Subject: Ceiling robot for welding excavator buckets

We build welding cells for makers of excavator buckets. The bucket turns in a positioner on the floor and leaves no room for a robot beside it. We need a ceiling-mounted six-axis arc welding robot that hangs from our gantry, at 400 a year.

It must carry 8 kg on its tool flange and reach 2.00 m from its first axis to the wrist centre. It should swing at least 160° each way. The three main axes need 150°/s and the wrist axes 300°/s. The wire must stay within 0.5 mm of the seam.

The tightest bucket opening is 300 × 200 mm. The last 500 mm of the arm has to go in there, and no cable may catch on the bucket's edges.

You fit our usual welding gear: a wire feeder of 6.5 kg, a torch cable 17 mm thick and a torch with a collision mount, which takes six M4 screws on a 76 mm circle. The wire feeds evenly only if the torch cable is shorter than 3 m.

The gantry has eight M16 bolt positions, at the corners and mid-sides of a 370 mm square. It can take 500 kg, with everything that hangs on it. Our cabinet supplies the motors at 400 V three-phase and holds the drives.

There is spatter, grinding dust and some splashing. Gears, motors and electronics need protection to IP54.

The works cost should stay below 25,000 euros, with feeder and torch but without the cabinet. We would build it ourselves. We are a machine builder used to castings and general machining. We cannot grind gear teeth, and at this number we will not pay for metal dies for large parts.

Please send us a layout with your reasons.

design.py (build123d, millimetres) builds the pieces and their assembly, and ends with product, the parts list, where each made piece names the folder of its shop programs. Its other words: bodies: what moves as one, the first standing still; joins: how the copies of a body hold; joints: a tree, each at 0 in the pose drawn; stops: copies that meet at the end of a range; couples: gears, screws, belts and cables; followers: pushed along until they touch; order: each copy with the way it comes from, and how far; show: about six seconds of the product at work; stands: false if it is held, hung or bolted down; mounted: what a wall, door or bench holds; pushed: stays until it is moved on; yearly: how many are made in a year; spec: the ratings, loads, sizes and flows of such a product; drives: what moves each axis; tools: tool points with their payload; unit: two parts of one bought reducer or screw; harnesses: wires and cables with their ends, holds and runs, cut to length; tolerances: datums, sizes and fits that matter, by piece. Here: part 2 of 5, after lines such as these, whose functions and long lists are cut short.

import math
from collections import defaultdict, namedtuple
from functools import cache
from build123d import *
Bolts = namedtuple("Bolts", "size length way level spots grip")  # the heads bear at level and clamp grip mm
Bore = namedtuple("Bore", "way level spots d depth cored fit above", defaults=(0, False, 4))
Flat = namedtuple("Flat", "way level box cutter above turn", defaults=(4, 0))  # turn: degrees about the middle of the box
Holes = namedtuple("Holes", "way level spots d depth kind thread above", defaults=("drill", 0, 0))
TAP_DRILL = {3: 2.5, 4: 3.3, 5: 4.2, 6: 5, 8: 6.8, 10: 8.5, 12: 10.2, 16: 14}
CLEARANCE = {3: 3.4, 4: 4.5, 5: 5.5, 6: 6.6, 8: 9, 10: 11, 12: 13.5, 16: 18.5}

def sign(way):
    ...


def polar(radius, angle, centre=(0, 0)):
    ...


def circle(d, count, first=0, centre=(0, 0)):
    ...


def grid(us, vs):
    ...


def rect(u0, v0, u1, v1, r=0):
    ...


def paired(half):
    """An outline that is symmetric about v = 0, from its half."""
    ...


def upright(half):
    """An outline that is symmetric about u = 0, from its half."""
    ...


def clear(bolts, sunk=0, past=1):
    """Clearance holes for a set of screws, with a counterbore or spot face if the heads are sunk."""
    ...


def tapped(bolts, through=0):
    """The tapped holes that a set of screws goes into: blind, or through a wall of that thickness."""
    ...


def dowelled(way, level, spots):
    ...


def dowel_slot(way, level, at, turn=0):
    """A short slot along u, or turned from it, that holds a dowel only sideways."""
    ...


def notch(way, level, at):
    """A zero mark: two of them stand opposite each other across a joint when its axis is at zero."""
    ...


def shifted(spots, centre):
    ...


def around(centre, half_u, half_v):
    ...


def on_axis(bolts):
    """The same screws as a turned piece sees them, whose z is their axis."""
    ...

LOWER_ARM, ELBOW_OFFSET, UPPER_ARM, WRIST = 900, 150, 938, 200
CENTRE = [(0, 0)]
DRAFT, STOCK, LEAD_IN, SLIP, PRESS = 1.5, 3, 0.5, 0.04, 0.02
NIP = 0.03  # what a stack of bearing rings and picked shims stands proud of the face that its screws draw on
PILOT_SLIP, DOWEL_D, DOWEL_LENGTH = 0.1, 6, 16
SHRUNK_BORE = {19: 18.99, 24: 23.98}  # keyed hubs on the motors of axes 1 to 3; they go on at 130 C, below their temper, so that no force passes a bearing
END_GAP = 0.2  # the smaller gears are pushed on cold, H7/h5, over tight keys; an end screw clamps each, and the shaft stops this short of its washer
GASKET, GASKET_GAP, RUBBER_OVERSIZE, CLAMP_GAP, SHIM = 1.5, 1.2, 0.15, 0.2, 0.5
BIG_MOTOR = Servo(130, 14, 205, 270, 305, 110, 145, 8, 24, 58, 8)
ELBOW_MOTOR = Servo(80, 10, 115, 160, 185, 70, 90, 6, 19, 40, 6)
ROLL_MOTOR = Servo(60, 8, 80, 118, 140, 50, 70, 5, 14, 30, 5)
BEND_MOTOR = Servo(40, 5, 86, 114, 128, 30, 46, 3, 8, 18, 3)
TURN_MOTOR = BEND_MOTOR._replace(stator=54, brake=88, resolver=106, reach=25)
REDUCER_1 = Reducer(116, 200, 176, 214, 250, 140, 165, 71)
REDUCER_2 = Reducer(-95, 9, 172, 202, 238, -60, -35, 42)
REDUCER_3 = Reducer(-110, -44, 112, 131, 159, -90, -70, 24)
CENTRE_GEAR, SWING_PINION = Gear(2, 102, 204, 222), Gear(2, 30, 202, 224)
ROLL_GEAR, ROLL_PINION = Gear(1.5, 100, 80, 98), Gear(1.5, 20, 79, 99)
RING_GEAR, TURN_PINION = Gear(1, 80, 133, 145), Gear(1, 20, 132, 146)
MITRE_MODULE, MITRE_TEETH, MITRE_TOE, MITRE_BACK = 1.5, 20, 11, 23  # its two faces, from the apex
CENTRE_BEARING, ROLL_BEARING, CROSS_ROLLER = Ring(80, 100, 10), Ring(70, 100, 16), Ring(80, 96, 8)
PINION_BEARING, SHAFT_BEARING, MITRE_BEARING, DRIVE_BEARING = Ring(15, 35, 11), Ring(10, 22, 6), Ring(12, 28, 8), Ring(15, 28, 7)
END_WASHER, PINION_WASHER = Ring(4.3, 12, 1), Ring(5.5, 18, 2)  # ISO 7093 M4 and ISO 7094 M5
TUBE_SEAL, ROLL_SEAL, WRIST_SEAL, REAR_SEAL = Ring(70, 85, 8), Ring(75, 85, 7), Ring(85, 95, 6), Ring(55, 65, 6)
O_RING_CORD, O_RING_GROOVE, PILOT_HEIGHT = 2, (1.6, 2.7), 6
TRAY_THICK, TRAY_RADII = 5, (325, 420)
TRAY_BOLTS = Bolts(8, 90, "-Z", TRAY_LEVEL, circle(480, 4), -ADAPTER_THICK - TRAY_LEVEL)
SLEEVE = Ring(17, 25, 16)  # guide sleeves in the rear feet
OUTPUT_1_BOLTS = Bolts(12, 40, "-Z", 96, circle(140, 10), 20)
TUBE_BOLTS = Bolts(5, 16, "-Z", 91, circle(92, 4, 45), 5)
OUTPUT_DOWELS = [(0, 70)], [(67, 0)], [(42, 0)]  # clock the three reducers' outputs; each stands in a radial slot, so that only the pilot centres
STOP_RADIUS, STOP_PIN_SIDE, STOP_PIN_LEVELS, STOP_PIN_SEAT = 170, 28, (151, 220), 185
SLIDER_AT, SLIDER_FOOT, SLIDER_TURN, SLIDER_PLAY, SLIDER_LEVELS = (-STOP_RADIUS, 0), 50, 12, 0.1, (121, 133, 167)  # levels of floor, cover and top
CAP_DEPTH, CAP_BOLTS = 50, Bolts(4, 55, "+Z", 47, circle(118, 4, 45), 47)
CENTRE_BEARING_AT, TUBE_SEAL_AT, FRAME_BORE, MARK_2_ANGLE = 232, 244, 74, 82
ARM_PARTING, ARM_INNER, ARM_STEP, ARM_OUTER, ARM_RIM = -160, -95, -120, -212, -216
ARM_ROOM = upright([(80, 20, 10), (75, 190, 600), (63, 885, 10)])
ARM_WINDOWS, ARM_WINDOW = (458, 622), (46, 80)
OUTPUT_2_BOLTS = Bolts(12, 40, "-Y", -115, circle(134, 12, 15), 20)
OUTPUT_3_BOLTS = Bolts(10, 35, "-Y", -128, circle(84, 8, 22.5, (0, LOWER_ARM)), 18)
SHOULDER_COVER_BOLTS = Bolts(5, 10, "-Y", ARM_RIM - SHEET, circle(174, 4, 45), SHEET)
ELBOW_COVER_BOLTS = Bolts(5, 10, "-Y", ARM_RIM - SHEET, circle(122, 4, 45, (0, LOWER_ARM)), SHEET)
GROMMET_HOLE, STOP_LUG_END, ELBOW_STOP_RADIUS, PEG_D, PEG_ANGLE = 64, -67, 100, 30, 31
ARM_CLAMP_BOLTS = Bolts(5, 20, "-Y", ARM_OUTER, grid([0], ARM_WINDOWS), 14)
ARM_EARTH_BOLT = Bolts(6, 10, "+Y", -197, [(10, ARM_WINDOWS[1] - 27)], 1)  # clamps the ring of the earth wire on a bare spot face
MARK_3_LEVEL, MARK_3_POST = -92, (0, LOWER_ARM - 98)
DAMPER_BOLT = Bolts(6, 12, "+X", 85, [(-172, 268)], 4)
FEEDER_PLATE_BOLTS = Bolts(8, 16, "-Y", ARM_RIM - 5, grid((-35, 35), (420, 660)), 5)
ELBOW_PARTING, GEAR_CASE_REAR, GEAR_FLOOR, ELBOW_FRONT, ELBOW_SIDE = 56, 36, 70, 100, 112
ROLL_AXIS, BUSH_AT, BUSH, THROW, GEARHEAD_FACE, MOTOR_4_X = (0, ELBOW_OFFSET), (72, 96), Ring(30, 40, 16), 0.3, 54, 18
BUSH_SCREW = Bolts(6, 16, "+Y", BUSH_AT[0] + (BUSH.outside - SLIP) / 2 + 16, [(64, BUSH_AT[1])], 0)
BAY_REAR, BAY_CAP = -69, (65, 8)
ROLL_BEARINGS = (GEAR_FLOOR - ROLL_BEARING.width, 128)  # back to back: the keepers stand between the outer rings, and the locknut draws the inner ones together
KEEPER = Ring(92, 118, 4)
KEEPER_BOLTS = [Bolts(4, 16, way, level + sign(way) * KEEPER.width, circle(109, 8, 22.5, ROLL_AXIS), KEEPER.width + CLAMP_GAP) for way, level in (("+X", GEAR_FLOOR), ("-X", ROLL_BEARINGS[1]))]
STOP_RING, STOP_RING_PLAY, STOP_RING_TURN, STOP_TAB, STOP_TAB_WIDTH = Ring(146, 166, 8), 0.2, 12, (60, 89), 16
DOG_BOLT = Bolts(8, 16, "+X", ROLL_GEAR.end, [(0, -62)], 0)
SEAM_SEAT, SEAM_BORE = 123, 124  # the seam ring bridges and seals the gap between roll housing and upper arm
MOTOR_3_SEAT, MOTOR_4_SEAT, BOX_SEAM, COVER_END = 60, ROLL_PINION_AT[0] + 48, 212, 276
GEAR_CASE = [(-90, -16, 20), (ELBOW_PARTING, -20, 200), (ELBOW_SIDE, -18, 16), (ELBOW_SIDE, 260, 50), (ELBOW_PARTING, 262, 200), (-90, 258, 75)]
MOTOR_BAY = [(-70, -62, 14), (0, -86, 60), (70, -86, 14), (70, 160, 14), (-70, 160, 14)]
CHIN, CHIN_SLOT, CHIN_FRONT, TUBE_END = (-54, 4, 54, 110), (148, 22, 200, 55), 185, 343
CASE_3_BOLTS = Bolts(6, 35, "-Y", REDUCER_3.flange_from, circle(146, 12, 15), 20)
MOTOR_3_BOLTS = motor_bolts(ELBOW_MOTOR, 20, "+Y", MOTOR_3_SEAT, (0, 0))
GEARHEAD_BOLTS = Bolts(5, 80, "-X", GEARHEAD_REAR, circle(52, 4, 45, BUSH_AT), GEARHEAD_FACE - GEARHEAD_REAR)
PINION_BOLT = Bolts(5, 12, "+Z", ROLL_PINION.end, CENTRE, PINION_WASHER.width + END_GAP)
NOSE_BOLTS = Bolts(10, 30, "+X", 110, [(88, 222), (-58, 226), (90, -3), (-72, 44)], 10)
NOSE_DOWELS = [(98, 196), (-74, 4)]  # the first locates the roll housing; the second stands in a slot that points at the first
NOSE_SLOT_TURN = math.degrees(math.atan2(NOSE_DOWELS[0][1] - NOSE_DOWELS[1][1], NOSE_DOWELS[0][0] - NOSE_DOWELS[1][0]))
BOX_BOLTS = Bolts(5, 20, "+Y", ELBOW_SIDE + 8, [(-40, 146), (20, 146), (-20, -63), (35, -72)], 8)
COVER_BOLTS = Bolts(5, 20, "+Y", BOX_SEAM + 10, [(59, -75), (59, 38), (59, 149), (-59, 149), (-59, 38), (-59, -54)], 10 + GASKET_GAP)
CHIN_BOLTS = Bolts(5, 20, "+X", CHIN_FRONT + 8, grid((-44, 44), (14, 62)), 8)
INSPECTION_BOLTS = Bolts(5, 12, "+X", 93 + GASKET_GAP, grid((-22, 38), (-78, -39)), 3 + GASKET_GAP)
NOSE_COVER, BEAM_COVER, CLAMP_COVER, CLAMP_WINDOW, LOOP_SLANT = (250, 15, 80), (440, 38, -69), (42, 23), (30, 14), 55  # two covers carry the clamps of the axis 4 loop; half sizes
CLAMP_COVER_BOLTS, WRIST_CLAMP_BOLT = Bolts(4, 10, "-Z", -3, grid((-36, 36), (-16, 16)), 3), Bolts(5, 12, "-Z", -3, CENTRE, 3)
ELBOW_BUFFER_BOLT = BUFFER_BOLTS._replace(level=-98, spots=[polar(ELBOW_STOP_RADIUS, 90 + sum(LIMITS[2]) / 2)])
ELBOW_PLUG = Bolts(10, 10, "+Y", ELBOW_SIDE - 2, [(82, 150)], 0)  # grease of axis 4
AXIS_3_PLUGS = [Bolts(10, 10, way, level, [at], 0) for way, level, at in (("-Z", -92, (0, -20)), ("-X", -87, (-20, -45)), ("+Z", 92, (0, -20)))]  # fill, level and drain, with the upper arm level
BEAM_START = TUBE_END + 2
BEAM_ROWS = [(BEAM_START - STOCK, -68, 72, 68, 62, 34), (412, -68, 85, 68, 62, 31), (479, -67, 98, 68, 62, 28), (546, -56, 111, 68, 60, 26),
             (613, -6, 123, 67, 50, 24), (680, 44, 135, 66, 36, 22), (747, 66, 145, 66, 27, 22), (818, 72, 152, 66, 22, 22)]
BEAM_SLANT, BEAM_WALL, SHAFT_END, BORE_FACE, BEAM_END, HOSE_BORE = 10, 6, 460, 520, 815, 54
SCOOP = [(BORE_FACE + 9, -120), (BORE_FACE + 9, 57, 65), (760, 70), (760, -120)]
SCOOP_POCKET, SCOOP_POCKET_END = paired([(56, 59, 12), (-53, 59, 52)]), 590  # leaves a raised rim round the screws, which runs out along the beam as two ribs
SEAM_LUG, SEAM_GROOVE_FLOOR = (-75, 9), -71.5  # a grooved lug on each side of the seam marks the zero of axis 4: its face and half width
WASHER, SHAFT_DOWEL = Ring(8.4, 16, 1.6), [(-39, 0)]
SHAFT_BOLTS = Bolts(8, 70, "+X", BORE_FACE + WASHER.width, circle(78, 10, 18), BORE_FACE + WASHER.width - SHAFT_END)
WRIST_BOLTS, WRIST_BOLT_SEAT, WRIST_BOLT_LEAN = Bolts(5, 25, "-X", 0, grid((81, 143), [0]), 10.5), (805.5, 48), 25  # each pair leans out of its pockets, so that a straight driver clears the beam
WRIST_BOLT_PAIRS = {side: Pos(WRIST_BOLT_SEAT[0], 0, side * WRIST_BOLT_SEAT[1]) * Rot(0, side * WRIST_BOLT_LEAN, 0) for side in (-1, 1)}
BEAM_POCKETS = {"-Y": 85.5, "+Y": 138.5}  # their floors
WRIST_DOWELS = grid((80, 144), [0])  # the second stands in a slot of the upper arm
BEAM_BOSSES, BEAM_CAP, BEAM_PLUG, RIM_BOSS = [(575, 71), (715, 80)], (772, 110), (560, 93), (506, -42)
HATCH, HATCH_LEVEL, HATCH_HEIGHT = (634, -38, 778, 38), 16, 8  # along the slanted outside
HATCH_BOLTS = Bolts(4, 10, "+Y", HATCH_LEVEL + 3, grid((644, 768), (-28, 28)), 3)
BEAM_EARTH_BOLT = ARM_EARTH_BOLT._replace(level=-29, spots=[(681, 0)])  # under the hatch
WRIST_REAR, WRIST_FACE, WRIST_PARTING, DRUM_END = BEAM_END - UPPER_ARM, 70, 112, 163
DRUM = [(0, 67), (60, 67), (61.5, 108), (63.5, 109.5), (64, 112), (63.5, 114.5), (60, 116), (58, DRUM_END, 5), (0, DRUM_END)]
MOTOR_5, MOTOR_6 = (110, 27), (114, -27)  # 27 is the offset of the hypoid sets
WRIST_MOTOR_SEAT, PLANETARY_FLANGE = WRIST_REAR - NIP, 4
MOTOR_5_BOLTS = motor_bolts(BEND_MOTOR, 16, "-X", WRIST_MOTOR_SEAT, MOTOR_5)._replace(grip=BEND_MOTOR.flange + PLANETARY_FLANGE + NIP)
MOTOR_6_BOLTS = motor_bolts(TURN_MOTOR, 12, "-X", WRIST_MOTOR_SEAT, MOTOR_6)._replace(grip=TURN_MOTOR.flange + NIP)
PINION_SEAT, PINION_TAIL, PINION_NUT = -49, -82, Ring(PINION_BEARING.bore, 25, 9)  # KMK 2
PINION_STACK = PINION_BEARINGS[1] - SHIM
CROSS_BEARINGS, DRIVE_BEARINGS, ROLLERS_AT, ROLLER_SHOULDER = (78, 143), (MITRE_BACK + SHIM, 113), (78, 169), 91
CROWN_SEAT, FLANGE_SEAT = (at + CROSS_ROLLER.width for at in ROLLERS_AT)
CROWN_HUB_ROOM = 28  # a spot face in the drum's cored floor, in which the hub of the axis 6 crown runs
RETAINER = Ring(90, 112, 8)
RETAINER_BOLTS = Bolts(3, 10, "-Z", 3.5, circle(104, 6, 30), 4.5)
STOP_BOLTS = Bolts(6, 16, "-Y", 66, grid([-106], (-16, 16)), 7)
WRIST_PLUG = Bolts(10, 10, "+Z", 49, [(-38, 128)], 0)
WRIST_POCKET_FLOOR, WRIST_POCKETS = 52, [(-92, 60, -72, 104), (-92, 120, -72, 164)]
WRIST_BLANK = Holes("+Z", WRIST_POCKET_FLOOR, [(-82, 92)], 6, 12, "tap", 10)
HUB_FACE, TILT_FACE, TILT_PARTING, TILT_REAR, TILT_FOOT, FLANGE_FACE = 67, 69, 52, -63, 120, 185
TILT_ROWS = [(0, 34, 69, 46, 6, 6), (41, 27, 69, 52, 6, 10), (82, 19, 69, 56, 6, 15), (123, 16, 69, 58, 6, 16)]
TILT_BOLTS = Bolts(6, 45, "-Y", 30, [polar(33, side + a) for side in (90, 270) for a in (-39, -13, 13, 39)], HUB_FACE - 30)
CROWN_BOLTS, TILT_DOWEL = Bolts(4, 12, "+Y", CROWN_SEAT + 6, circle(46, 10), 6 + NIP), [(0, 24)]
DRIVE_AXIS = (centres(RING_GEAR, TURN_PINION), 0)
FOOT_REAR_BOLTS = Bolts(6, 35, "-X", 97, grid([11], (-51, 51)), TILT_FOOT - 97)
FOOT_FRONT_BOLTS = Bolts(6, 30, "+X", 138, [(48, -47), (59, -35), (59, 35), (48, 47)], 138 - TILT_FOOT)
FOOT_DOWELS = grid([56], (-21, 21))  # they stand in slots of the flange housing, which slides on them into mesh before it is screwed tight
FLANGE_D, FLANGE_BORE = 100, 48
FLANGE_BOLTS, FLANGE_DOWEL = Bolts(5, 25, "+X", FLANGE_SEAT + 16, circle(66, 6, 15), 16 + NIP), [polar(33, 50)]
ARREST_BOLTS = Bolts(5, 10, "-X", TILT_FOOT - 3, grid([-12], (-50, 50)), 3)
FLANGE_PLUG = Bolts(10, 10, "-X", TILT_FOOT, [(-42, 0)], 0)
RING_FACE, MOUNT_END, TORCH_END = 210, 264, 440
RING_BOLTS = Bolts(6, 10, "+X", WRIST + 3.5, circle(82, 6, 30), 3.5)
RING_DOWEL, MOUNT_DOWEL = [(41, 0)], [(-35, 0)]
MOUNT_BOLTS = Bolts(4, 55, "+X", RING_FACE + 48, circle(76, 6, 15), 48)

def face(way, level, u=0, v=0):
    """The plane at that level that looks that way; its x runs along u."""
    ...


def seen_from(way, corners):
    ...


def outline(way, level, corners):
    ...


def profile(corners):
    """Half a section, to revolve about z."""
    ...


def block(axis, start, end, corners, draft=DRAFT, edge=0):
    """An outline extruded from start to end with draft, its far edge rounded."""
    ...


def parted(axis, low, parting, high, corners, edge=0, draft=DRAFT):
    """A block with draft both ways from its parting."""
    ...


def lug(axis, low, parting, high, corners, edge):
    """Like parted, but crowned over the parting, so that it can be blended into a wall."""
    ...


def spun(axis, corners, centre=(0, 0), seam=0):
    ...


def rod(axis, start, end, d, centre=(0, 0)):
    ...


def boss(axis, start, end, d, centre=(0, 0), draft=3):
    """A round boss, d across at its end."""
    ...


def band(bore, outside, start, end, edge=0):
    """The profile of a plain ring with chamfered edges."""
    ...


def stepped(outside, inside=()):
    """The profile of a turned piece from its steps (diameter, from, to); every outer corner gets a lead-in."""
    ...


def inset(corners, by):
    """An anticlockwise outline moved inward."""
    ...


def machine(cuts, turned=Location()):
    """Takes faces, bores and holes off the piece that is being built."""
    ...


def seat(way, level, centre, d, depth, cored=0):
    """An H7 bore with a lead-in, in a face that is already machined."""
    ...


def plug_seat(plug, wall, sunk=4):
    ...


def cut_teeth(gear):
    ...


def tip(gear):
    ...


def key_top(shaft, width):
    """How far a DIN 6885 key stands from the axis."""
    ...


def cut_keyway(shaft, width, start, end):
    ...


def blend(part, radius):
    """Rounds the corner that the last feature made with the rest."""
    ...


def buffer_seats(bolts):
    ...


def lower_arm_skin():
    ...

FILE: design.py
@cache
def lower_arm_room():
    wide, long = ARM_WINDOW
    with BuildPart() as part:
        add(block("Y", -130, ARM_OUTER + 8, ARM_ROOM, 0, edge=9))
        loft([outline("+Y", -132, upright([(73, 206, 5), (63, 782, 5)])), outline("+Y", ARM_INNER - 8, upright([(57, 214, 5), (49, 760, 5)]))], ruled=True)
        add(spun("Y", [(0, -255), (78, -255), (80, -220), (80, -118, 5), (0, -118)]))
        add(spun("Y", [(0, -255), (53, -255), (54, -220), (54, -131, 3), (0, -131)], (0, LOWER_ARM)))
        add([block("Y", -112, -65, rect(-wide / 2, z - long / 2, wide / 2, z + long / 2, 15)) for z in ARM_WINDOWS])
        add([boss("Y", ARM_OUTER + 6, ARM_CLAMP_BOLTS.level + ARM_CLAMP_BOLTS.grip, 26, at) for at in ARM_CLAMP_BOLTS.spots], mode=Mode.SUBTRACT)
        add(boss("Y", ARM_OUTER + 6, ARM_EARTH_BOLT.level + 1, 18, ARM_EARTH_BOLT.spots[0]), mode=Mode.SUBTRACT)
    return part.part


LOWER_ARM_CUTS = [
    Bore("+Y", REDUCER_2.face + 4, CENTRE, 196, 0), seat("+Y", REDUCER_2.face + 4, (0, 0), REDUCER_2.output_d, 4),
    Bore("+Y", REDUCER_3.face + 4, [(0, LOWER_ARM)], 142, 0), seat("+Y", REDUCER_3.face + 4, (0, LOWER_ARM), REDUCER_3.output_d, 4),
    Bore("-Y", ARM_RIM, CENTRE, 196, 0, 150), Bore("-Y", ARM_RIM, [(0, LOWER_ARM)], 144, 0, 100), Bore("-Y", ARM_RIM, FEEDER_PLATE_BOLTS.spots, 32, 0),
    Bore("-Y", OUTPUT_2_BOLTS.level, CENTRE, 156, 0, above=9), Bore("-Y", OUTPUT_3_BOLTS.level, [(0, LOWER_ARM)], 104, 0, above=7),
    *(Holes("+Y", bolts.level + bolts.grip, bolts.spots, CLEARANCE[bolts.size], bolts.grip + 5) for bolts in (OUTPUT_2_BOLTS, OUTPUT_3_BOLTS)),
    tapped(SHOULDER_COVER_BOLTS), tapped(ELBOW_COVER_BOLTS), tapped(FEEDER_PLATE_BOLTS, 12), Flat("+Y", STOP_LUG_END, (-10, 140, 50, 196), 20),
    Flat("+X", DAMPER_BOLT.level - DAMPER_BOLT.grip, (-206, 234, -140, 302), 20, 5), tapped(DAMPER_BOLT, 8),
    dowel_slot("+Y", REDUCER_2.face, *OUTPUT_DOWELS[1]), dowel_slot("+Y", REDUCER_3.face, *shifted(OUTPUT_DOWELS[2], (0, LOWER_ARM))), notch("+Y", STOP_LUG_END, polar(146, MARK_2_ANGLE)), notch("+Y", MARK_3_LEVEL, MARK_3_POST),
    Holes("+Y", ARM_EARTH_BOLT.level - ARM_EARTH_BOLT.grip, ARM_EARTH_BOLT.spots, 20, 0, "flat", 0, 4), tapped(ARM_EARTH_BOLT._replace(way="-Y", level=ARM_OUTER, grip=0), 15)]


def make_lower_arm():
    with BuildPart() as part:
        add(lower_arm_skin())
        add(lower_arm_room(), mode=Mode.SUBTRACT)
        machine(LOWER_ARM_CUTS + clear(ARM_CLAMP_BOLTS))
    return part.part


def gear_case():
    with BuildPart() as part:
        extrude(outline("+X", 30, GEAR_CASE), 80)
        plan = [(GEAR_CASE_REAR + 4, -95), (ELBOW_FRONT + 2, -95), (ELBOW_FRONT + 6, ELBOW_PARTING), (ELBOW_FRONT + 4, 120), (GEAR_CASE_REAR + 2, 120), (GEAR_CASE_REAR, ELBOW_PARTING, 100)]
        extrude(outline("+Z", -30, plan), 300, mode=Mode.INTERSECT)
        fillet([edge for edge in part.edges(Select.NEW) if edge.center().X < GEAR_FLOOR], 7)
    return part.part


@cache
def elbow_housing_skin():
    with BuildPart() as part:
        add(parted("Y", 30, ELBOW_PARTING, ELBOW_SIDE + STOCK, MOTOR_BAY))
        extrude(outline("+X", -80, [(0, 100), (24, 104, 20), (52, 134, 20), (53, 170), (0, 170)]), 160, mode=Mode.SUBTRACT)  # way of the torch cable
        blend(part, 6)
        add(spun("Y", [(0, -88), (91, -88, 4), (95, ELBOW_PARTING, 40), (94, 68, 8), (0, 68)], seam=-30))
        blend(part, 4)
        add(gear_case())
        add(lug("Y", -34, ELBOW_PARTING, 64, rect(10, -92, 98, 10, 10), 4))
        blend(part, 4)
        add(parted("Y", -34, ELBOW_PARTING, 60, rect(-92, -59, -66, -31, 5), edge=2))  # pad of the level plug
    return part.part


@cache
def elbow_housing_room():
    with BuildPart() as part:
        add(block("Y", MOTOR_3_SEAT + STOCK, 150, [(-60, -50, 8), (60, -62, 8), (60, 58), (51, 58), (51, 140, 8), (-60, 140, 8)], 0))
        add(rod("X", -58, GEARHEAD_FACE - STOCK, 68, BUSH_AT))
        add(block("Z", 8, 52, [(46, 103), (46, 66), (66, 60), (84, 10), (135, 10), (135, 60), (94, 66), (88, 103, 10)], 0))  # cable way to the chin
        add(spun("X", [(0, 0), (38, 0), (38, GEAR_FLOOR + STOCK), (78, GEAR_FLOOR + STOCK), (78, 135), (0, 135)], ROLL_AXIS))
        add(spun("Y", [(0, -125), (78, -125), (79, -73), (62, -73), (62, -40), (82, -36, 6), (82, -4, 6), (60, 42, 6), (31, 42), (31, 66), (0, 66)]))
    return part.part


def roll_bearing_cuts(bolts, wall):
    """Face for the keeper, seat of the bearing, whose ring stands proud so that it is clamped, and seat of the seal behind it."""
    way, level, deep = bolts.way, bolts.level - sign(bolts.way) * bolts.grip, ROLL_BEARING.width - CLAMP_GAP
    return [Bore(way, level, [ROLL_AXIS], KEEPER.outside + 1, 0, 70), Bore(way, level, [ROLL_AXIS], 79, wall, 70, above=0), seat(way, level, ROLL_AXIS, ROLL_BEARING.outside - 2 * PRESS, deep, 79),
            seat(way, level - sign(way) * deep, ROLL_AXIS, ROLL_SEAL.outside, ROLL_SEAL.width + 1, 79), tapped(bolts)]


ELBOW_HOUSING_CUTS = [
    Flat("+Y", ELBOW_SIDE, (-90, -105, 90, 180), 50), Flat("+Y", MOTOR_3_SEAT, (-46, -46, 46, 46), 20), seat("+Y", MOTOR_3_SEAT, (0, 0), ELBOW_MOTOR.pilot, 19, 60),
    *(Flat("+Y", floor, (GEARHEAD_FACE - 17, low, GEARHEAD_FACE, high), 16, ELBOW_SIDE + 4 - floor) for floor, low, high in ((40, 58, 121), (46, 104, 129), (53, 112, 135))),  # steps round the roll bearing
    tapped(MOTOR_3_BOLTS), tapped(BOX_BOLTS),
    Bore("-Y", -88, CENTRE, 164, 18, 120), seat("-Y", REDUCER_3.flange_to, (0, 0), REDUCER_3.body_d, 28, 120), tapped(CASE_3_BOLTS), *buffer_seats(ELBOW_BUFFER_BOLT), notch("-Y", -88, (0, -88)),
    Flat("+X", ELBOW_FRONT, (-110, -40, 132, 282), 50, 7), Bore("+X", ELBOW_FRONT, [ROLL_AXIS], 160, ELBOW_FRONT - GEAR_FLOOR, 72, above=0),
    Bore("+X", ELBOW_FRONT, [BUSH_AT], 64, ELBOW_FRONT - GEAR_FLOOR, above=0), seat("+X", GEAR_FLOOR, BUSH_AT, BUSH.outside, BUSH.width + 1),
    *roll_bearing_cuts(KEEPER_BOLTS[0], 36),
    tapped(GEARHEAD_BOLTS._replace(way="+X", level=GEAR_FLOOR, grip=0), BUSH.width), tapped(NOSE_BOLTS), dowelled("+X", ELBOW_FRONT, NOSE_DOWELS),
    Flat("+X", 90, (-40, -100, 52, -22), 12, 10), Bore("+X", 90, [(-4, -52)], 26, 42, above=0), tapped(INSPECTION_BOLTS),
    Flat("+Y", 87, around((GEARHEAD_FACE - 4, BUSH_AT[1]), 8, 12.5), 8, ELBOW_SIDE - 87), tapped(BUSH_SCREW._replace(level=ELBOW_SIDE), 20),
    Bore("-X", BAY_REAR, [BUSH_AT], BAY_CAP[0] - 3, 13, above=5), Bore("-X", BAY_REAR, [BUSH_AT], BAY_CAP[0] + 3, 0, BAY_CAP[0] - 3), Bore("-X", BAY_REAR, [BUSH_AT], *BAY_CAP, BAY_CAP[0] - 3, True, 2),
    *plug_seat(ELBOW_PLUG, 34), *(cut for plug, wall in zip(AXIS_3_PLUGS, (11, 23, 11)) for cut in plug_seat(plug, wall))]
ELBOW_FIXING = [Holes("+Y", MOTOR_3_SEAT + STOCK, grid((-48, 18), [134]), 6, 30, "tap", 27),  # hold it on the machine and are then blanked
                Holes("+X", ELBOW_FRONT + 6, [at for at in NOSE_BOLTS.spots if at[1] > ELBOW_OFFSET], TAP_DRILL[NOSE_BOLTS.size], 74)]  # two screw holes go through to the same end


def make_elbow_housing():
    with BuildPart() as part:
        add(elbow_housing_skin())
        add(elbow_housing_room(), mode=Mode.SUBTRACT)
        machine(ELBOW_HOUSING_CUTS + ELBOW_FIXING)
    return part.part


ROLL_TUBE = [(-72, 78, 66), (74, 78, 38), (74, 222, 38), (-72, 222, 66)]

@cache
def roll_housing_skin():
    rear = ELBOW_FRONT - STOCK
    with BuildPart() as part:
        add(block("X", rear, 122, GEAR_CASE, edge=8))
        add(block("X", rear, TUBE_END + STOCK, ROLL_TUBE, 1))
        blend(part, 8)
        add(block("X", rear, 168, [(-82, 70, 76), (86, 66, 48), (86, 244, 66), (-82, 244, 78)], 2, edge=4))
        blend(part, 8)
        add(block("X", rear, 146, [(-87, 64, 80), (92, 60, 52), (92, 256, 78), (-87, 256, 80)], 2, edge=4))
        blend(part, 8)
        add(block("X", rear, CHIN_FRONT + STOCK, rect(*CHIN, 10)))
        blend(part, 8)
        x, y, z = NOSE_COVER
        add(block("X", CHIN_FRONT - 5, x + CLAMP_COVER[0] + 2, rect(y - CLAMP_COVER[1] - 3, z - 4.5, y + CLAMP_COVER[1] + 3, z + 12, 4), 1))
        for z in (116, 184):  # gussets
            loft([outline("+X", x, rect(66, z - half, out, z + half, 3)) for x, out, half in ((118, 103, 6), (160, 88, 4.5))])
        for z, end in ((19, 146), (64, 182)):  # gussets beside the chin
            loft([outline("+X", x, rect(out, z - half, -44, z + half, 3)) for x, out, half in ((118, -80, 6), (end, -54, 4))])
        add(block("X", 160, TUBE_END + 1, rect(SEAM_LUG[0] - 3.2, ELBOW_OFFSET - SEAM_LUG[1] - 3.2, -60, ELBOW_OFFSET + SEAM_LUG[1] + 3.2, 5), 1))  # rib that ends in the lug at the seam
    return part.part


@cache
def roll_housing_room():
    with BuildPart() as part:
        add(block("X", 158, TUBE_END - 14, inset(ROLL_TUBE, 8), 0.8))
        add(rod("X", TUBE_END - 20, TUBE_END + 45, SEAM_SEAT - 2 * STOCK, ROLL_AXIS))
        add(spun("X", [(0, 60), (76, 60), (76, ROLL_BEARINGS[1] - STOCK, 12), (37, ROLL_BEARINGS[1] - STOCK), (37, 160), (0, 160)], ROLL_AXIS))
        add(block("X", 62, 215, rect(-37, 13, 37, 62, 8), 0))
        add(block("X", 152, 180, rect(-30, 50, 37, 104, 8), 0))
    return part.part


def clamp_cover_cuts(x, y, z):
    bolts = CLAMP_COVER_BOLTS._replace(level=z + CLAMP_COVER_BOLTS.level, spots=shifted(CLAMP_COVER_BOLTS.spots, (x, y)))
    return [Flat("-Z", z, around((x, y), CLAMP_COVER[0] + 8, CLAMP_COVER[1] + 12), 20, 5), Flat("-Z", z + 11, around((x, y), *CLAMP_WINDOW), 12, 11), tapped(bolts, 9)]


STOP_RING_FLOOR, STOP_NOTCH = ELBOW_FRONT + STOP_RING.width + 2 * STOP_RING_PLAY, STOP_TAB[1] * math.sin(math.radians(STOP_RING_TURN)) + STOP_TAB_WIDTH / 2
ROLL_HOUSING_CUTS = [
    Flat("-X", ELBOW_FRONT, (-110, -40, 132, 282), 50), *roll_bearing_cuts(KEEPER_BOLTS[1], 31), Bore("-X", ELBOW_FRONT, [ROLL_AXIS], STOP_RING.outside + 2 * STOP_RING_PLAY, STOP_RING_FLOOR - ELBOW_FRONT, 148, above=0),
    Flat("-X", STOP_RING_FLOOR, around((0, ELBOW_OFFSET + STOP_TAB[1] - 5), STOP_NOTCH, 15), 10, STOP_RING_FLOOR - ELBOW_FRONT),
    Bore("-X", ELBOW_FRONT, [BUSH_AT], 18, PINION_BOLT.size + 1, above=0), Holes("-X", ELBOW_FRONT, NOSE_BOLTS.spots, CLEARANCE[NOSE_BOLTS.size], 12), dowelled("-X", ELBOW_FRONT, NOSE_DOWELS)._replace(depth=28),
    dowel_slot("-X", ELBOW_FRONT, NOSE_DOWELS[1], NOSE_SLOT_TURN),
    Flat("-Z", 79, (CHIN_FRONT, -70, CHIN_FRONT + 22, 70), 20, 77), *clamp_cover_cuts(*NOSE_COVER),
    Bore("+X", TUBE_END, [ROLL_AXIS], 180, 0, 110), seat("+X", TUBE_END, ROLL_AXIS, SEAM_SEAT, 10, 114), notch("+X", TUBE_END, (0, ELBOW_OFFSET + 68)),
    Holes("+X", NOSE_BOLTS.level, NOSE_BOLTS.spots, 24, 0, "flat", 0, 62), tapped(CHIN_BOLTS), Flat("-Y", -34, CHIN_SLOT, 20, 22),
    Flat("-Y", SEAM_GROOVE_FLOOR, around((TUBE_END - 4, ELBOW_OFFSET), 10, 3.5), 6, 5)]


def make_roll_housing():
    with BuildPart() as part:
        add(roll_housing_skin())
        add(roll_housing_room(), mode=Mode.SUBTRACT)
        machine(ROLL_HOUSING_CUTS)
    return part.part


@cache
def motor_box_skin():
    with BuildPart() as part:
        add(block("Y", ELBOW_SIDE - STOCK, BOX_SEAM - GASKET_GAP + STOCK, MOTOR_BAY, 1))
        add(boss("Y", ELBOW_SIDE - STOCK, 170, 15, (70, 38), 1))  # boss on the front wall
    return part.part


@cache
def motor_box_room():
    with BuildPart() as part:
        add(block("Y", BOX_BOLTS.level + 2, BOX_SEAM + 30, inset(MOTOR_BAY, 6), 1))
        add([boss("Y", BOX_SEAM + 35, ELBOW_SIDE, 16, at, 0.5) for at in COVER_BOLTS.spots], mode=Mode.SUBTRACT)
        add(block("Y", BOX_BOLTS.level + 3, ELBOW_SIDE - 30, [(-50, -46, 8), (62, -62, 8), (62, 28), (50, 28), (50, 136, 8), (-50, 136, 8)], 0))
    return part.part


MOTOR_BOX_CUTS = [
    Flat("-Y", ELBOW_SIDE, (-90, -105, 90, 180), 50), Holes("-Y", ELBOW_SIDE, BOX_BOLTS.spots, CLEARANCE[BOX_BOLTS.size], 11),
    Flat("+Y", BOX_SEAM - GASKET_GAP, (-90, -105, 90, 180), 50), clear(BOX_BOLTS, 3)[0], tapped(COVER_BOLTS)]


def make_motor_box():
    with BuildPart() as part:
        add(motor_box_skin())
        add(motor_box_room(), mode=Mode.SUBTRACT)
        machine(MOTOR_BOX_CUTS)
    return part.part


def screw_flute(at, half, floor):
    """The recess in the cover's side in which a screw sits."""
    u, v = at
    low, high = (v - 40 if v < -40 else v - half), (v + 40 if v > 100 else v + half)
    return block("Y", COVER_END + 4, floor, rect(u - half, low, u + 40, high, half - 1) if u > 0 else rect(u - 40, low, u + half, high, half - 1), 2)


@cache
def elbow_cover_skin():
    with BuildPart() as part:
        add(block("Y", BOX_SEAM - STOCK, COVER_END, inset(MOTOR_BAY, 2), edge=6))
        add([screw_flute(at, 8, COVER_BOLTS.level + 2) for at in COVER_BOLTS.spots], mode=Mode.SUBTRACT)
    return part.part


@cache
def elbow_cover_room():
    with BuildPart() as part:
        add(block("Y", BOX_SEAM - STOCK - 1, COVER_END - 4, inset(MOTOR_BAY, 6), edge=3))
        add([screw_flute(at, 12, BOX_SEAM - 10) for at in COVER_BOLTS.spots], mode=Mode.SUBTRACT)
        add(block("Y", BOX_SEAM, BOX_SEAM - 40, rect(-42, -50, 42, 130, 10), 3))
    return part.part


ELBOW_COVER_CUTS = [Flat("-Y", BOX_SEAM, (-90, -105, 90, 180), 50), *clear(COVER_BOLTS, 3)]


def make_elbow_cover():
    with BuildPart() as part:
        add(elbow_cover_skin())
        add(elbow_cover_room(), mode=Mode.SUBTRACT)
        machine(ELBOW_COVER_CUTS)
    return part.part


def beam_section(x, y0, y1, half, inner_r, outer_r, wall=0):
    """A section of the upper arm; its sides lean in from z = 0 for draft."""
    y0, y1, half, lean = y0 + wall, y1 - wall, half - wall, 1.5
    return outline("+X", x, paired([(y1, 0), (y1 - lean, half, outer_r - wall), (y0 + lean, half, inner_r - wall), (y0, 0)]))


@cache
def upper_arm_skin():
    with BuildPart() as part:
        loft([beam_section(*row) for row in BEAM_ROWS])
        for side in (-1, 1):
            add([boss("Z", side * 40, side * 71, 16, at, 6) for at in BEAM_BOSSES])
            add(boss("Z", side * 30, side * 59, 12, RIM_BOSS, 6))
        add([boss("Z", 54, 69, 47, BEAM_CAP, 6), boss("Z", 54, 69, 14, BEAM_PLUG, 6)])
        add(block("Y", -64, SEAM_LUG[0], rect(*around((BEAM_START + 6, 0), 8, SEAM_LUG[1] + 0.5), 3), edge=1.5))
        add(block("Z", -58, BEAM_COVER[2] - STOCK, rect(*around(BEAM_COVER, CLAMP_COVER[0] + 1, CLAMP_COVER[1] + 1), 6)))
        add(Rot(0, 0, BEAM_SLANT) * parted("Z", HATCH[1] - 1, 0, HATCH[3] + 1, rect(HATCH[0] - 2, 0, HATCH[2] + 2, HATCH_LEVEL + STOCK, 3)))
        loft([outline("+Z", z, [(u - abs(z) / 40, v + abs(z) / 40, *r) for u, v, *r in SCOOP]) for z in (-80, 0, 80)], ruled=True, mode=Mode.SUBTRACT)
    return part.part


def scoop_pocket():
    with BuildPart() as part:
        add(block("X", SCOOP_POCKET_END + 2, BORE_FACE + 2, SCOOP_POCKET, 0, edge=4))
        add(parted("Z", -70, 0, 70, rect(SHAFT_END, -80, SCOOP_POCKET_END, 80)), mode=Mode.INTERSECT)
    return part.part


@cache
def upper_arm_room():
    with BuildPart() as part:
        loft([beam_section(*row, BEAM_WALL) for row in ((355, -67, 73.5, 68, 62, 34), (508, -64, 100, 68, 62, 30))], ruled=True)
        add(rod("X", 300, 360, SEAM_BORE - 2 * STOCK))
        add(boss("X", 515, SHAFT_END - STOCK, 96, draft=1), mode=Mode.SUBTRACT)
        add(rod("X", SHAFT_END - 10, BORE_FACE + 40, HOSE_BORE - 2 * STOCK))
        loft([outline("+X", x, rect(y0, -half, y1, half, 14)) for x, y0, y1, half in ((470, 50, 86, 57), (520, 63, 95, 57), (745, 77, 135, 56))], ruled=True)
        loft([outline("+X", x, rect(88.5, -49, y1, 49, r)) for x, y1, r in ((660, 118, 8), (686, 131.5, 8), (708, 135.5, 8), (795, 135.5, 3), (BEAM_END + 45, 135.5, 3))], ruled=True)
        add(Rot(0, 0, BEAM_SLANT) * boss("Y", -50, BEAM_EARTH_BOLT.level + 1, 16, BEAM_EARTH_BOLT.spots[0]), mode=Mode.SUBTRACT)
        add(scoop_pocket())
    return part.part


BEAM_PORT, BEAM_BLANK = Holes("+Z", 69, [BEAM_CAP], 32, 22), Holes("+Z", 69, [BEAM_PLUG], 6, 20, "tap", 18)
UPPER_ARM_CUTS = [
    Flat("+X", BEAM_END, (50, -88, 174, 88), 50, 5), dowelled("+X", BEAM_END, WRIST_DOWELS[:1]), dowel_slot("+X", BEAM_END, WRIST_DOWELS[1]),
    Bore("+X", BORE_FACE, CENTRE, 96, 0, 46, above=6), Bore("+X", BORE_FACE, CENTRE, HOSE_BORE, 64, 46, above=0), *clear(SHAFT_BOLTS, past=4),
    dowelled("+X", BORE_FACE, SHAFT_DOWEL)._replace(depth=BORE_FACE - SHAFT_END + 4), Bore("-X", BEAM_START, CENTRE, 184, 0, 110, above=5), seat("-X", BEAM_START, (0, 0), SEAM_BORE, 12, 114), notch("-X", BEAM_START, (0, 68)),
    Bore("-X", SHAFT_END, CENTRE, 100, 0, 50), seat("-X", SHAFT_END, (0, 0), 62, 5, HOSE_BORE),
    *(Flat(way, floor, (758, low, 803, low + 36), 6, 18) for way, floor in BEAM_POCKETS.items() for low in (-74, 38)),
    *(Flat(way, floor, around(polar(5, side * (90 - WRIST_BOLT_LEAN), polar(-8, -side * WRIST_BOLT_LEAN, (WRIST_BOLT_SEAT[0], side * WRIST_BOLT_SEAT[1]))), 8, 13), 6, 18, side * WRIST_BOLT_LEAN)
      for way, floor in BEAM_POCKETS.items() for side in (-1, 1)),
    Flat("-Y", SEAM_GROOVE_FLOOR, around((BEAM_START + 7, 0), 13, 3.5), 6, 5), seat("+Z", 69, BEAM_CAP, 40, 7, BEAM_PORT.d), BEAM_BLANK, *clamp_cover_cuts(*BEAM_COVER)]
BEAM_FIXING = [Holes(way, sign(way) * 71, BEAM_BOSSES, 6, 32, "tap", 30) for way in ("+Z", "-Z")]
HATCH_CUTS = [Flat("+Y", HATCH_LEVEL, (610, -56, 800, 56), 50), Flat("+Y", -2, (652, -31, 758, 31), 12, 18), tapped(HATCH_BOLTS, 17),
              Holes("+Y", BEAM_EARTH_BOLT.level - BEAM_EARTH_BOLT.grip, BEAM_EARTH_BOLT.spots, 20, 0, "flat", 0, 4), tapped(BEAM_EARTH_BOLT)]
WRIST_BOLT_HOLES, WRIST_BOLT_THREADS = clear(WRIST_BOLTS, past=3), [tapped(WRIST_BOLTS._replace(grip=WRIST_BOLTS.grip - 1.5))]


def make_upper_arm():
    with BuildPart() as part:
        add(upper_arm_skin())
        add(upper_arm_room(), mode=Mode.SUBTRACT)
        machine([*UPPER_ARM_CUTS, *BEAM_FIXING, BEAM_PORT])
        machine(HATCH_CUTS, Rot(0, 0, BEAM_SLANT))
        for pair in WRIST_BOLT_PAIRS.values():
            machine(WRIST_BOLT_HOLES, pair)
    return part.part


@cache
def hatch_skin():
    return block("Y", HATCH_LEVEL - 2, HATCH_LEVEL + HATCH_HEIGHT, rect(*HATCH, 10), 12, edge=3)


HATCH_LID_CUTS = [HATCH_CUTS[0]._replace(way="-Y"), *clear(HATCH_BOLTS, 6)]


def make_hatch():
    with BuildPart() as part:
        add(hatch_skin())
        machine(HATCH_LID_CUTS)
    return part.part


def wrist_section(x, y0, y1, half, inner_r, outer_r, parting):
    """A section whose top and bottom fall away from the parting for draft."""
    return outline("+X", x, paired([(y1, half - 1, outer_r), (parting, half + 0.5), (y0, half - 1, inner_r)]))


@cache
def wrist_housing_skin():
    rows = [(WRIST_REAR - STOCK, *BEAM_ROWS[-1][1:]), (-94, 72, 152, 65, 22, 22), (-72, 78, 144, 56, 14, 14), (-10, 78, 144, 55, 14, 14)]
    with BuildPart() as part:
        loft([wrist_section(*row, WRIST_PARTING) for row in rows], ruled=True)
        add(spun("Y", DRUM, seam=180))
        blend(part, 3)
        add(parted("Y", WRIST_PARTING - 3, WRIST_PARTING, WRIST_PARTING + 3, rect(-100, -63, -4, 63, 3), draft=10))
        add([boss("Y", 84, 73, 12, (-62, side * 42), 6) for side in (-1, 1)])
    return part.part


def bearing_cuts(way, level, cored, room, floor_cored):
    """Recess for the retainer, the seat of the crossed roller bearing, whose ring stands proud so that it is clamped, and room behind it for what turns."""
    floor = level - sign(way) * (RETAINER.width + CLAMP_GAP)
    screws = RETAINER_BOLTS._replace(way=way, level=level - sign(way) * RETAINER_BOLTS.level)
    return [seat(way, level, (0, 0), RETAINER.outside, RETAINER.width + CLAMP_GAP, cored), seat(way, floor, (0, 0), CROSS_ROLLER.outside, CROSS_ROLLER.width - CLAMP_GAP, cored), tapped(screws),
            Bore(way, level - sign(way) * (RETAINER.width + CROSS_ROLLER.width), CENTRE, ROLLER_SHOULDER, room, floor_cored, above=0)]


@cache
def wrist_housing_room():
    with BuildPart() as part:
        add(spun("Y", [(0, 35), (44, 35), (45, 90), (52, 96, 3), (51, 141, 6), (0, 141)]))
        split(bisect_by=Plane.YZ.offset(PINION_SEAT + 3))  # leaves the shoulder of the pinions' bearings
        add([rod("X", WRIST_REAR - 12, WRIST_REAR + 42, PINION_BEARING.outside - 2 * STOCK, at) for at in (MOTOR_5, MOTOR_6)])
        add(parted("Y", 92, WRIST_PARTING, 132, rect(WRIST_REAR - 45, -44, WRIST_REAR - 3.5, 44, 4)))
    return part.part


WRIST_HOUSING_CUTS = [
    Bore("-Y", WRIST_FACE, CENTRE, 130, 0, 84), *bearing_cuts("-Y", WRIST_FACE, 86, 6, 86), notch("-Y", WRIST_FACE, (0, 60)), Holes("-Y", 141, CENTRE, 18, 24),
    Bore("-Y", CROSS_BEARINGS[1] - SHIM, CENTRE, CROWN_HUB_ROOM, 0, 18), seat("-Y", CROSS_BEARINGS[1] - SHIM, (0, 0), SHAFT_BEARING.outside - PRESS / 2, SHIM + SHAFT_BEARING.width, 18),
    Flat("-Y", STOP_BOLTS.level + STOP_BOLTS.grip, (-135, -48, -88, 48), 12), tapped(STOP_BOLTS),
    seat("+Y", DRUM_END, (0, 0), 62, 8, 16),
    Flat("-X", WRIST_REAR, (50, -88, 174, 88), 50, 5), Holes("-X", WRIST_REAR, [MOTOR_5, MOTOR_6], 20, 95),
    *(seat("-X", WRIST_REAR, at, PINION_BEARING.outside, PINION_SEAT - WRIST_REAR, 20) for at in (MOTOR_5, MOTOR_6)),
    Flat("-X", WRIST_REAR + PLANETARY_FLANGE, around(MOTOR_5, BEND_MOTOR.side / 2 + 0.5, BEND_MOTOR.side / 2 + 0.5), 6, PLANETARY_FLANGE),
    tapped(MOTOR_5_BOLTS), tapped(MOTOR_6_BOLTS), dowelled("-X", WRIST_REAR, WRIST_DOWELS),
    *plug_seat(WRIST_PLUG, 22, 10), *(Flat(way, sign(way) * WRIST_POCKET_FLOOR, box, 16, 14) for way in ("+Z", "-Z") for box in WRIST_POCKETS), WRIST_BLANK]


def make_wrist_housing():
    with BuildPart() as part:
        add(wrist_housing_skin())
        add(wrist_housing_room(), mode=Mode.SUBTRACT)
        machine(WRIST_HOUSING_CUTS)
        for pair in WRIST_BOLT_PAIRS.values():
            machine(WRIST_BOLT_THREADS, Pos(-UPPER_ARM, 0) * pair)
    return part.part


@cache
def tilt_housing_skin():
    with BuildPart() as part:
        loft([wrist_section(*row, TILT_PARTING) for row in TILT_ROWS])
        add(spun("Y", [(0, 24), (46, 24, 4), (49, 46, 4), (59, 48, 2), (60, TILT_PARTING), (59, TILT_FACE + 2), (0, TILT_FACE + 2)]))
        add(parted("Y", 29, TILT_PARTING, TILT_FACE, rect(TILT_REAR - STOCK, -21, -20, 21, 6), edge=4))
        for side in (-1, 1):
            add(block("Y", TILT_PARTING, 2, rect(95, side * 49 - 8.5, TILT_FOOT + 2, side * 49 + 8.5, 4), 1, edge=2))
            add(Rot(0, side * 135, 0) * block("Y", TILT_PARTING - 2, 32, rect(42, -5, 57, 5, 4), 3, edge=2))  # ribs beside the hub
        add(boss("Y", 20, 28, 80), mode=Mode.SUBTRACT)
        add(spun("X", [(0, 20), (28, 20), (32, 130), (0, 130)], seam=180), mode=Mode.SUBTRACT)  # trough of the torch cable
    return part.part


TILT_HOUSING_CUTS = [
    Bore("+Y", TILT_FACE, CENTRE, 130, 0), seat("+Y", TILT_FACE, (0, 0), WRIST_SEAL.bore, TILT_FACE - HUB_FACE), Flat("+Y", 33, (-18, -18, MITRE_BACK - 2, 18), 12, HUB_FACE - 33),  # room of the mitre gears
    dowelled("+Y", HUB_FACE, TILT_DOWEL), notch("+Y", TILT_FACE, (0, 59)), Bore("-Y", TILT_BOLTS.level, CENTRE, 79, 0), *clear(TILT_BOLTS),
    Flat("+X", TILT_FOOT, (-20, -80, 92, 80), 50, 5), Holes("+X", TILT_FOOT, [DRIVE_AXIS], 20, 98), seat("+X", TILT_FOOT, DRIVE_AXIS, DRIVE_BEARING.outside - PRESS / 2, DRIVE_BEARING.width, 20),
    Bore("-X", TILT_REAR, [DRIVE_AXIS], 64, 0), Bore("-X", TILT_REAR, [DRIVE_AXIS], 29.5, MITRE_BACK - TILT_REAR, above=0), seat("-X", TILT_REAR, DRIVE_AXIS, 32, 7, 29),
    seat("-X", MITRE_BACK, DRIVE_AXIS, MITRE_BEARING.outside - PRESS / 2, SHIM + MITRE_BEARING.width, 20), tapped(FOOT_FRONT_BOLTS), dowelled("+X", TILT_FOOT, FOOT_DOWELS),
    Holes("+X", TILT_FOOT, FOOT_REAR_BOLTS.spots, CLEARANCE[FOOT_REAR_BOLTS.size], 27), clear(FOOT_REAR_BOLTS, 4)[0]]


def make_tilt_housing():
    with BuildPart() as part:
        add(tilt_housing_skin())
        machine(TILT_HOUSING_CUTS)
    return part.part


@cache
def flange_housing_skin():
    rear = TILT_FOOT - 2
    with BuildPart() as part:
        add(spun("X", [(0, rear), (61, rear), (59.5, FLANGE_FACE + 2), (0, FLANGE_FACE + 2)]))
        add(block("X", rear, FOOT_FRONT_BOLTS.level + 2, [(0, -59, 4), (69, -57, 16), (69, 57, 16), (0, 59, 4)], edge=2))
        blend(part, 4)
        add(block("X", rear, 176, [(40, -30, 6), (68, -20, 14), (68, 20, 14), (40, 30, 6)], edge=4))  # bulge over the pinion
        blend(part, 4)
        for angle in (-125, 125):
            loft([Rot(angle, 0, 0) * outline("+X", x, rect(45, -half, out, half, 5)) for x, out, half in ((rear, 71, 14), (rear + 12, 68, 12.5), (rear + 28, 58, 9))])
            blend(part, 4)
    return part.part


@cache
def flange_housing_room():
    return spun("X", [(0, 104), (26, 104), (27, 133), (43, 133, 3), (43, 186), (41, 197), (0, 197)])


FLANGE_HOUSING_CUTS = [
    Flat("-X", TILT_FOOT, (-85, -85, 90, 85), 50), Bore("-X", TILT_FOOT, CENTRE, 58, 12, 50, above=0), seat("-X", TILT_FOOT, (0, 0), REAR_SEAL.outside, 8, 58),
    Bore("-X", TILT_FOOT, [DRIVE_AXIS], 25, TURN_PINION.end + 3 - TILT_FOOT, above=0), tapped(FOOT_REAR_BOLTS), tapped(ARREST_BOLTS), tapped(FLANGE_PLUG, 16),
    *(dowel_slot("-X", TILT_FOOT, at) for at in FOOT_DOWELS),
    Holes("-X", TILT_FOOT, FOOT_FRONT_BOLTS.spots, CLEARANCE[FOOT_FRONT_BOLTS.size], 21),
    Bore("+X", FLANGE_FACE, CENTRE, 130, 0, 84), *bearing_cuts("+X", FLANGE_FACE, 86, ROLLERS_AT[1] - RING_GEAR.start + 2, 50), clear(FOOT_FRONT_BOLTS, 4)[0], notch("+X", FLANGE_FACE, (0, 60))]


def make_flange_housing():
    with BuildPart() as part:
        add(flange_housing_skin())
        add(flange_housing_room(), mode=Mode.SUBTRACT)
        machine(FLANGE_HOUSING_CUTS)
    return part.part


@cache
def motor_cap_skin():
    return block("Z", -2, CAP_DEPTH, rect(-65, -65, 65, 65, 50), 2, edge=4)


def motor_cap_room():
    return boss("Z", -30, CAP_DEPTH - 5, 100)


MOTOR_CAP_CUTS = [Bore("-Z", 0, CENTRE, 150, 0, 96), *clear(CAP_BOLTS, 4)]


def make_motor_cap():
    with BuildPart() as part:
        add(motor_cap_skin())
        add(motor_cap_room(), mode=Mode.SUBTRACT)
        machine(MOTOR_CAP_CUTS)
    return part.part


# ---------------------------------------------------------------- Turned pieces: outside and inside steps (diameter, from, to)
CABLE_TUBE = [(104, TUBE_BOLTS.level, OUTPUT_1_BOLTS.level), (TUBE_SEAL.bore - SLIP, OUTPUT_1_BOLTS.level, 258)], [(62, TUBE_BOLTS.level, 258)]
CABLE_TUBE_CUTS, TUBE_GROOVE = clear(TUBE_BOLTS), (REDUCER_1.bore - 2 * O_RING_GROOVE[0], 126, 129.2)
GUIDE_SLEEVE = [(SLEEVE.outside - SLIP, 0, SLEEVE.width)], [(SLEEVE.bore, 0, SLEEVE.width)]
TRAY_POST = [(24, 0, TRAY_BOLTS.grip - TRAY_THICK)], [(CLEARANCE[TRAY_BOLTS.size], 0, TRAY_BOLTS.grip - TRAY_THICK)]
SWING_PINION_BLANK = [(tip(SWING_PINION), *SWING_PINION[2:]), (42, SWING_PINION.end, 262)], [(SHRUNK_BORE[BIG_MOTOR.shaft], SWING_PINION.start, 262)]
PINION_HUB_END = ROLL_PINION.end - PINION_WASHER.width
ROLL_PINION_BLANK = [(tip(ROLL_PINION), *ROLL_PINION[2:])], [(ROLL_MOTOR.shaft, ROLL_PINION.start, PINION_HUB_END), (PINION_WASHER.outside + 1, PINION_HUB_END, ROLL_PINION.end)]
LOCKNUT_AT, SHAFT_PITCH = (20, 34), 2
ROLL_GEAR_BLANK = [(82, GEAR_FLOOR + SHIM, ROLL_GEAR.start), (tip(ROLL_GEAR), *ROLL_GEAR[2:]), (82, ROLL_GEAR.end, ROLL_BEARINGS[1])], [(ROLL_BEARING.bore + SLIP / 2, GEAR_FLOOR + SHIM, ROLL_BEARINGS[1])]
ROLL_GEAR_CUTS = [tapped(on_axis(DOG_BOLT), ROLL_GEAR.end - ROLL_GEAR.start)]
HOLLOW_SHAFT = [(ROLL_BEARING.bore, 20, 144), (ROLL_SEAL.bore, 144, 442), (94, 442, SHAFT_END), (62 - PILOT_SLIP, SHAFT_END, SHAFT_END + 3)], [(HOSE_BORE, 20, SHAFT_END + 3)]
HOLLOW_SHAFT_CUTS, THREAD_RELIEF = [tapped(on_axis(SHAFT_BOLTS)), dowelled("+Z", SHAFT_END, SHAFT_DOWEL)], (67.2, 37, 42)
SEAL_SLEEVE = [(ROLL_SEAL.bore, LOCKNUT_AT[1], ROLL_BEARINGS[0])], [(ROLL_BEARING.bore + SLIP, LOCKNUT_AT[1], ROLL_BEARINGS[0])]
ECCENTRIC_BUSH = [(BUSH.outside - SLIP, 0, BUSH.width)], [(BUSH.bore - 3, 0, BUSH.width)]
ECCENTRIC_CUTS = [seat("-Z", 0, (THROW, 0), BUSH.bore, BUSH.width + 1, BUSH.bore - 4), Bore("-Z", 0, circle(BUSH.outside - 1, 12), 4.5, 4, above=1)]
SEAM_RING = [(SEAM_SEAT + 5 * PRESS, TUBE_END - 10, TUBE_END + 12)], [(SEAM_BORE - 10, TUBE_END - 10, TUBE_END + 12)]
SEAM_GROOVE = (SEAM_BORE - 2 * O_RING_GROOVE[0], TUBE_END + 5.4, TUBE_END + 8.6)

STOP_SLIDER = [(SLIDER_FOOT, SLIDER_LEVELS[0] + SLIDER_PLAY, SLIDER_LEVELS[1] - SLIDER_PLAY), (STOP_PIN_SIDE, SLIDER_LEVELS[1] - SLIDER_PLAY, SLIDER_LEVELS[2])], []
PINION_SLEEVE = [(PINION_BEARING.outside - SLIP, WRIST_MOTOR_SEAT, PINION_STACK)], [(TURN_MOTOR.pilot, WRIST_MOTOR_SEAT, PINION_STACK)]
RETAINER_RING = [(RETAINER.outside - PILOT_SLIP, 0, RETAINER.width)], [(WRIST_SEAL.outside, 0, WRIST_SEAL.width), (RETAINER.bore, WRIST_SEAL.width, RETAINER.width)]
RETAINER_CUTS = clear(RETAINER_BOLTS, 4)
TILT_HUB = ([(WRIST_SEAL.bore - PRESS, HUB_FACE, ROLLERS_AT[0] - SHIM), (CROSS_ROLLER.bore, ROLLERS_AT[0] - SHIM, CROWN_SEAT - NIP), (34 - PRESS, CROWN_SEAT - NIP, 92)],
            [(30, HUB_FACE, 74), (22, 74, CROSS_BEARINGS[0] - SHIM), (MITRE_BEARING.outside - PRESS / 2, CROSS_BEARINGS[0] - SHIM, 92)])
TILT_HUB_CUTS = [tapped(on_axis(TILT_BOLTS)), tapped(on_axis(CROWN_BOLTS)), dowelled("-Z", HUB_FACE, seen_from("+Y", TILT_DOWEL))]
# A shim behind each mitre gear sets its distance from the apex, and with it the backlash; the float shim and the collar shim take the end play out of the two shafts
MITRE_BORE, CROWN_6_HUB = 10, (12, 128, CROSS_BEARINGS[1] - SHIM)
MITRE_SEAT, CROSS_END, DRIVE_SHOULDER = DRIVE_AXIS[0] + MITRE_BACK + SHIM, CROSS_BEARINGS[1] + SHAFT_BEARING.width, DRIVE_BEARINGS[0] + MITRE_BEARING.width
DRIVE_END_BOLT, *CROSS_END_BOLTS = (Bolts(4, 10, way, level + sign(way) * END_WASHER.width, CENTRE, END_WASHER.width + END_GAP)
                                    for way, level in (("-Z", MITRE_TOE), ("-Z", DRIVE_AXIS[0] + MITRE_TOE), ("+Z", CROSS_END)))
CROSS_SHAFT = [(MITRE_BORE, DRIVE_AXIS[0] + MITRE_TOE + END_GAP, MITRE_SEAT), (MITRE_BEARING.bore, MITRE_SEAT, CROWN_SEAT), (16, CROWN_SEAT, CROWN_6_HUB[1] - SHIM),
               (CROWN_6_HUB[0], CROWN_6_HUB[1] - SHIM, CROWN_6_HUB[2] - END_GAP), (SHAFT_BEARING.bore, CROWN_6_HUB[2] - END_GAP, CROSS_END - END_GAP)], []
DRIVE_SHAFT = [(MITRE_BORE, MITRE_TOE + END_GAP, DRIVE_BEARINGS[0] + END_GAP), (MITRE_BEARING.bore, DRIVE_BEARINGS[0] + END_GAP, DRIVE_SHOULDER), (14, DRIVE_SHOULDER, DRIVE_BEARINGS[1]),
               (DRIVE_BEARING.bore, DRIVE_BEARINGS[1], TILT_FOOT + SHIM), (17, TILT_FOOT + SHIM, TURN_PINION.start), (tip(TURN_PINION), *TURN_PINION[2:])], []
RING_GEAR_BLANK = ([(REAR_SEAL.bore, TILT_FOOT + 1, RING_GEAR.start), (tip(RING_GEAR), RING_GEAR.start, 164), (85, 164, ROLLERS_AT[1] - SHIM), (CROSS_ROLLER.bore, ROLLERS_AT[1] - SHIM, FLANGE_SEAT - NIP)],
                   [(FLANGE_BORE, TILT_FOOT + 1, 173), (54, 173, FLANGE_SEAT - NIP)])
HOB_RELIEF = (76, RING_GEAR.end, 164)
RING_GEAR_CUTS = [tapped(on_axis(FLANGE_BOLTS)), dowelled("+Z", FLANGE_SEAT - NIP, FLANGE_DOWEL)]
TOOL_FLANGE = [(54 - SLIP, 173.5, FLANGE_SEAT), (WRIST_SEAL.bore, FLANGE_SEAT, FLANGE_FACE + 1), (FLANGE_D, FLANGE_FACE + 1, WRIST)], [(FLANGE_BORE, 173.5, WRIST)]
TOOL_FLANGE_CUTS = [*clear(on_axis(FLANGE_BOLTS), 7), tapped(on_axis(RING_BOLTS)), dowelled("+Z", WRIST, RING_DOWEL),
                    Holes("+Z", WRIST, FLANGE_DOWEL, DOWEL_D, WRIST - FLANGE_SEAT + 2, "ream"), notch("+Y", FLANGE_D / 2, (0, FLANGE_FACE + 5))._replace(depth=1)]
ADAPTER_RING = [(FLANGE_BORE - SLIP, WRIST - 3, WRIST), (FLANGE_D, WRIST, RING_FACE)], [(42, WRIST - 3, RING_FACE)]
ADAPTER_RING_CUTS = [*clear(on_axis(RING_BOLTS), 7), tapped(on_axis(MOUNT_BOLTS), 10), Holes("+Z", RING_FACE, RING_DOWEL + MOUNT_DOWEL, DOWEL_D, 11, "ream")]
KEYS = {"Gear key": (8, 7, 40), "Crown key": (4, 4, 10), "Mitre key": (3, 3, 10)}  # DIN 6885 A: width, height, length
KEY_SEATS = {"Hollow shaft": [("Gear key", ROLL_BEARING.bore, 99)], "Cross shaft": [("Crown key", CROWN_6_HUB[0], 135), ("Mitre key", MITRE_BORE, 67.8)], "Drive shaft": [("Mitre key", MITRE_BORE, 17.8)]}


def key_cuts(shaft):
    return [Flat("+X", key_top(d, KEYS[key][0]) - KEYS[key][1], (-KEYS[key][0] / 2, at - KEYS[key][2] / 2, KEYS[key][0] / 2, at + KEYS[key][2] / 2), KEYS[key][0], KEYS[key][1])
            for key, d, at in KEY_SEATS[shaft]]


def cut_key_seats(shaft):
    for cut in key_cuts(shaft):
        with BuildSketch(face("+X", cut.level, 0, (cut.box[1] + cut.box[3]) / 2)) as slot:
            SlotOverall(cut.box[3] - cut.box[1], cut.cutter, rotation=90)
        extrude(slot.sketch, cut.above, mode=Mode.SUBTRACT)


def make_cable_tube():
    with BuildPart() as part:
        revolve(profile(stepped(*CABLE_TUBE)), Axis.Z)
        revolve(profile(band(TUBE_GROOVE[0], 80, *TUBE_GROOVE[1:])), Axis.Z, mode=Mode.SUBTRACT)
        machine(CABLE_TUBE_CUTS)
    return part.part


def make_guide_sleeve():
    with BuildPart() as part:
        revolve(profile(stepped(*GUIDE_SLEEVE)), Axis.Z)
    return part.part


def make_tray_post():
    with BuildPart() as part:
        revolve(profile(stepped(*TRAY_POST)), Axis.Z)
    return part.part


def keyed_gear(blank, gear, key, cuts=()):
    bore, start, end = blank[1][0]
    with BuildPart() as part:
        revolve(profile(stepped(*blank)), Axis.Z)
        cut_teeth(gear)
        cut_keyway(bore, key, start, end)
        machine(cuts)
    return part.part


def make_swing_pinion():
    return keyed_gear(SWING_PINION_BLANK, SWING_PINION, BIG_MOTOR.key)


def make_roll_pinion():
    return keyed_gear(ROLL_PINION_BLANK, ROLL_PINION, ROLL_MOTOR.key)


def make_roll_gear():
    return keyed_gear(ROLL_GEAR_BLANK, ROLL_GEAR, KEYS["Gear key"][0], ROLL_GEAR_CUTS)


def make_hollow_shaft():
    with BuildPart() as part:
        revolve(profile(stepped(*HOLLOW_SHAFT)), Axis.Z)
        revolve(profile(band(THREAD_RELIEF[0], 80, *THREAD_RELIEF[1:])), Axis.Z, mode=Mode.SUBTRACT)
        machine(HOLLOW_SHAFT_CUTS)
        cut_key_seats("Hollow shaft")
    return part.part


def make_seal_sleeve():
    with BuildPart() as part:
        revolve(profile(stepped(*SEAL_SLEEVE)), Axis.Z)
    return part.part


def make_eccentric_bush():
    with BuildPart() as part:
        revolve(profile(stepped(*ECCENTRIC_BUSH)), Axis.Z)
        machine(ECCENTRIC_CUTS)
    return part.part
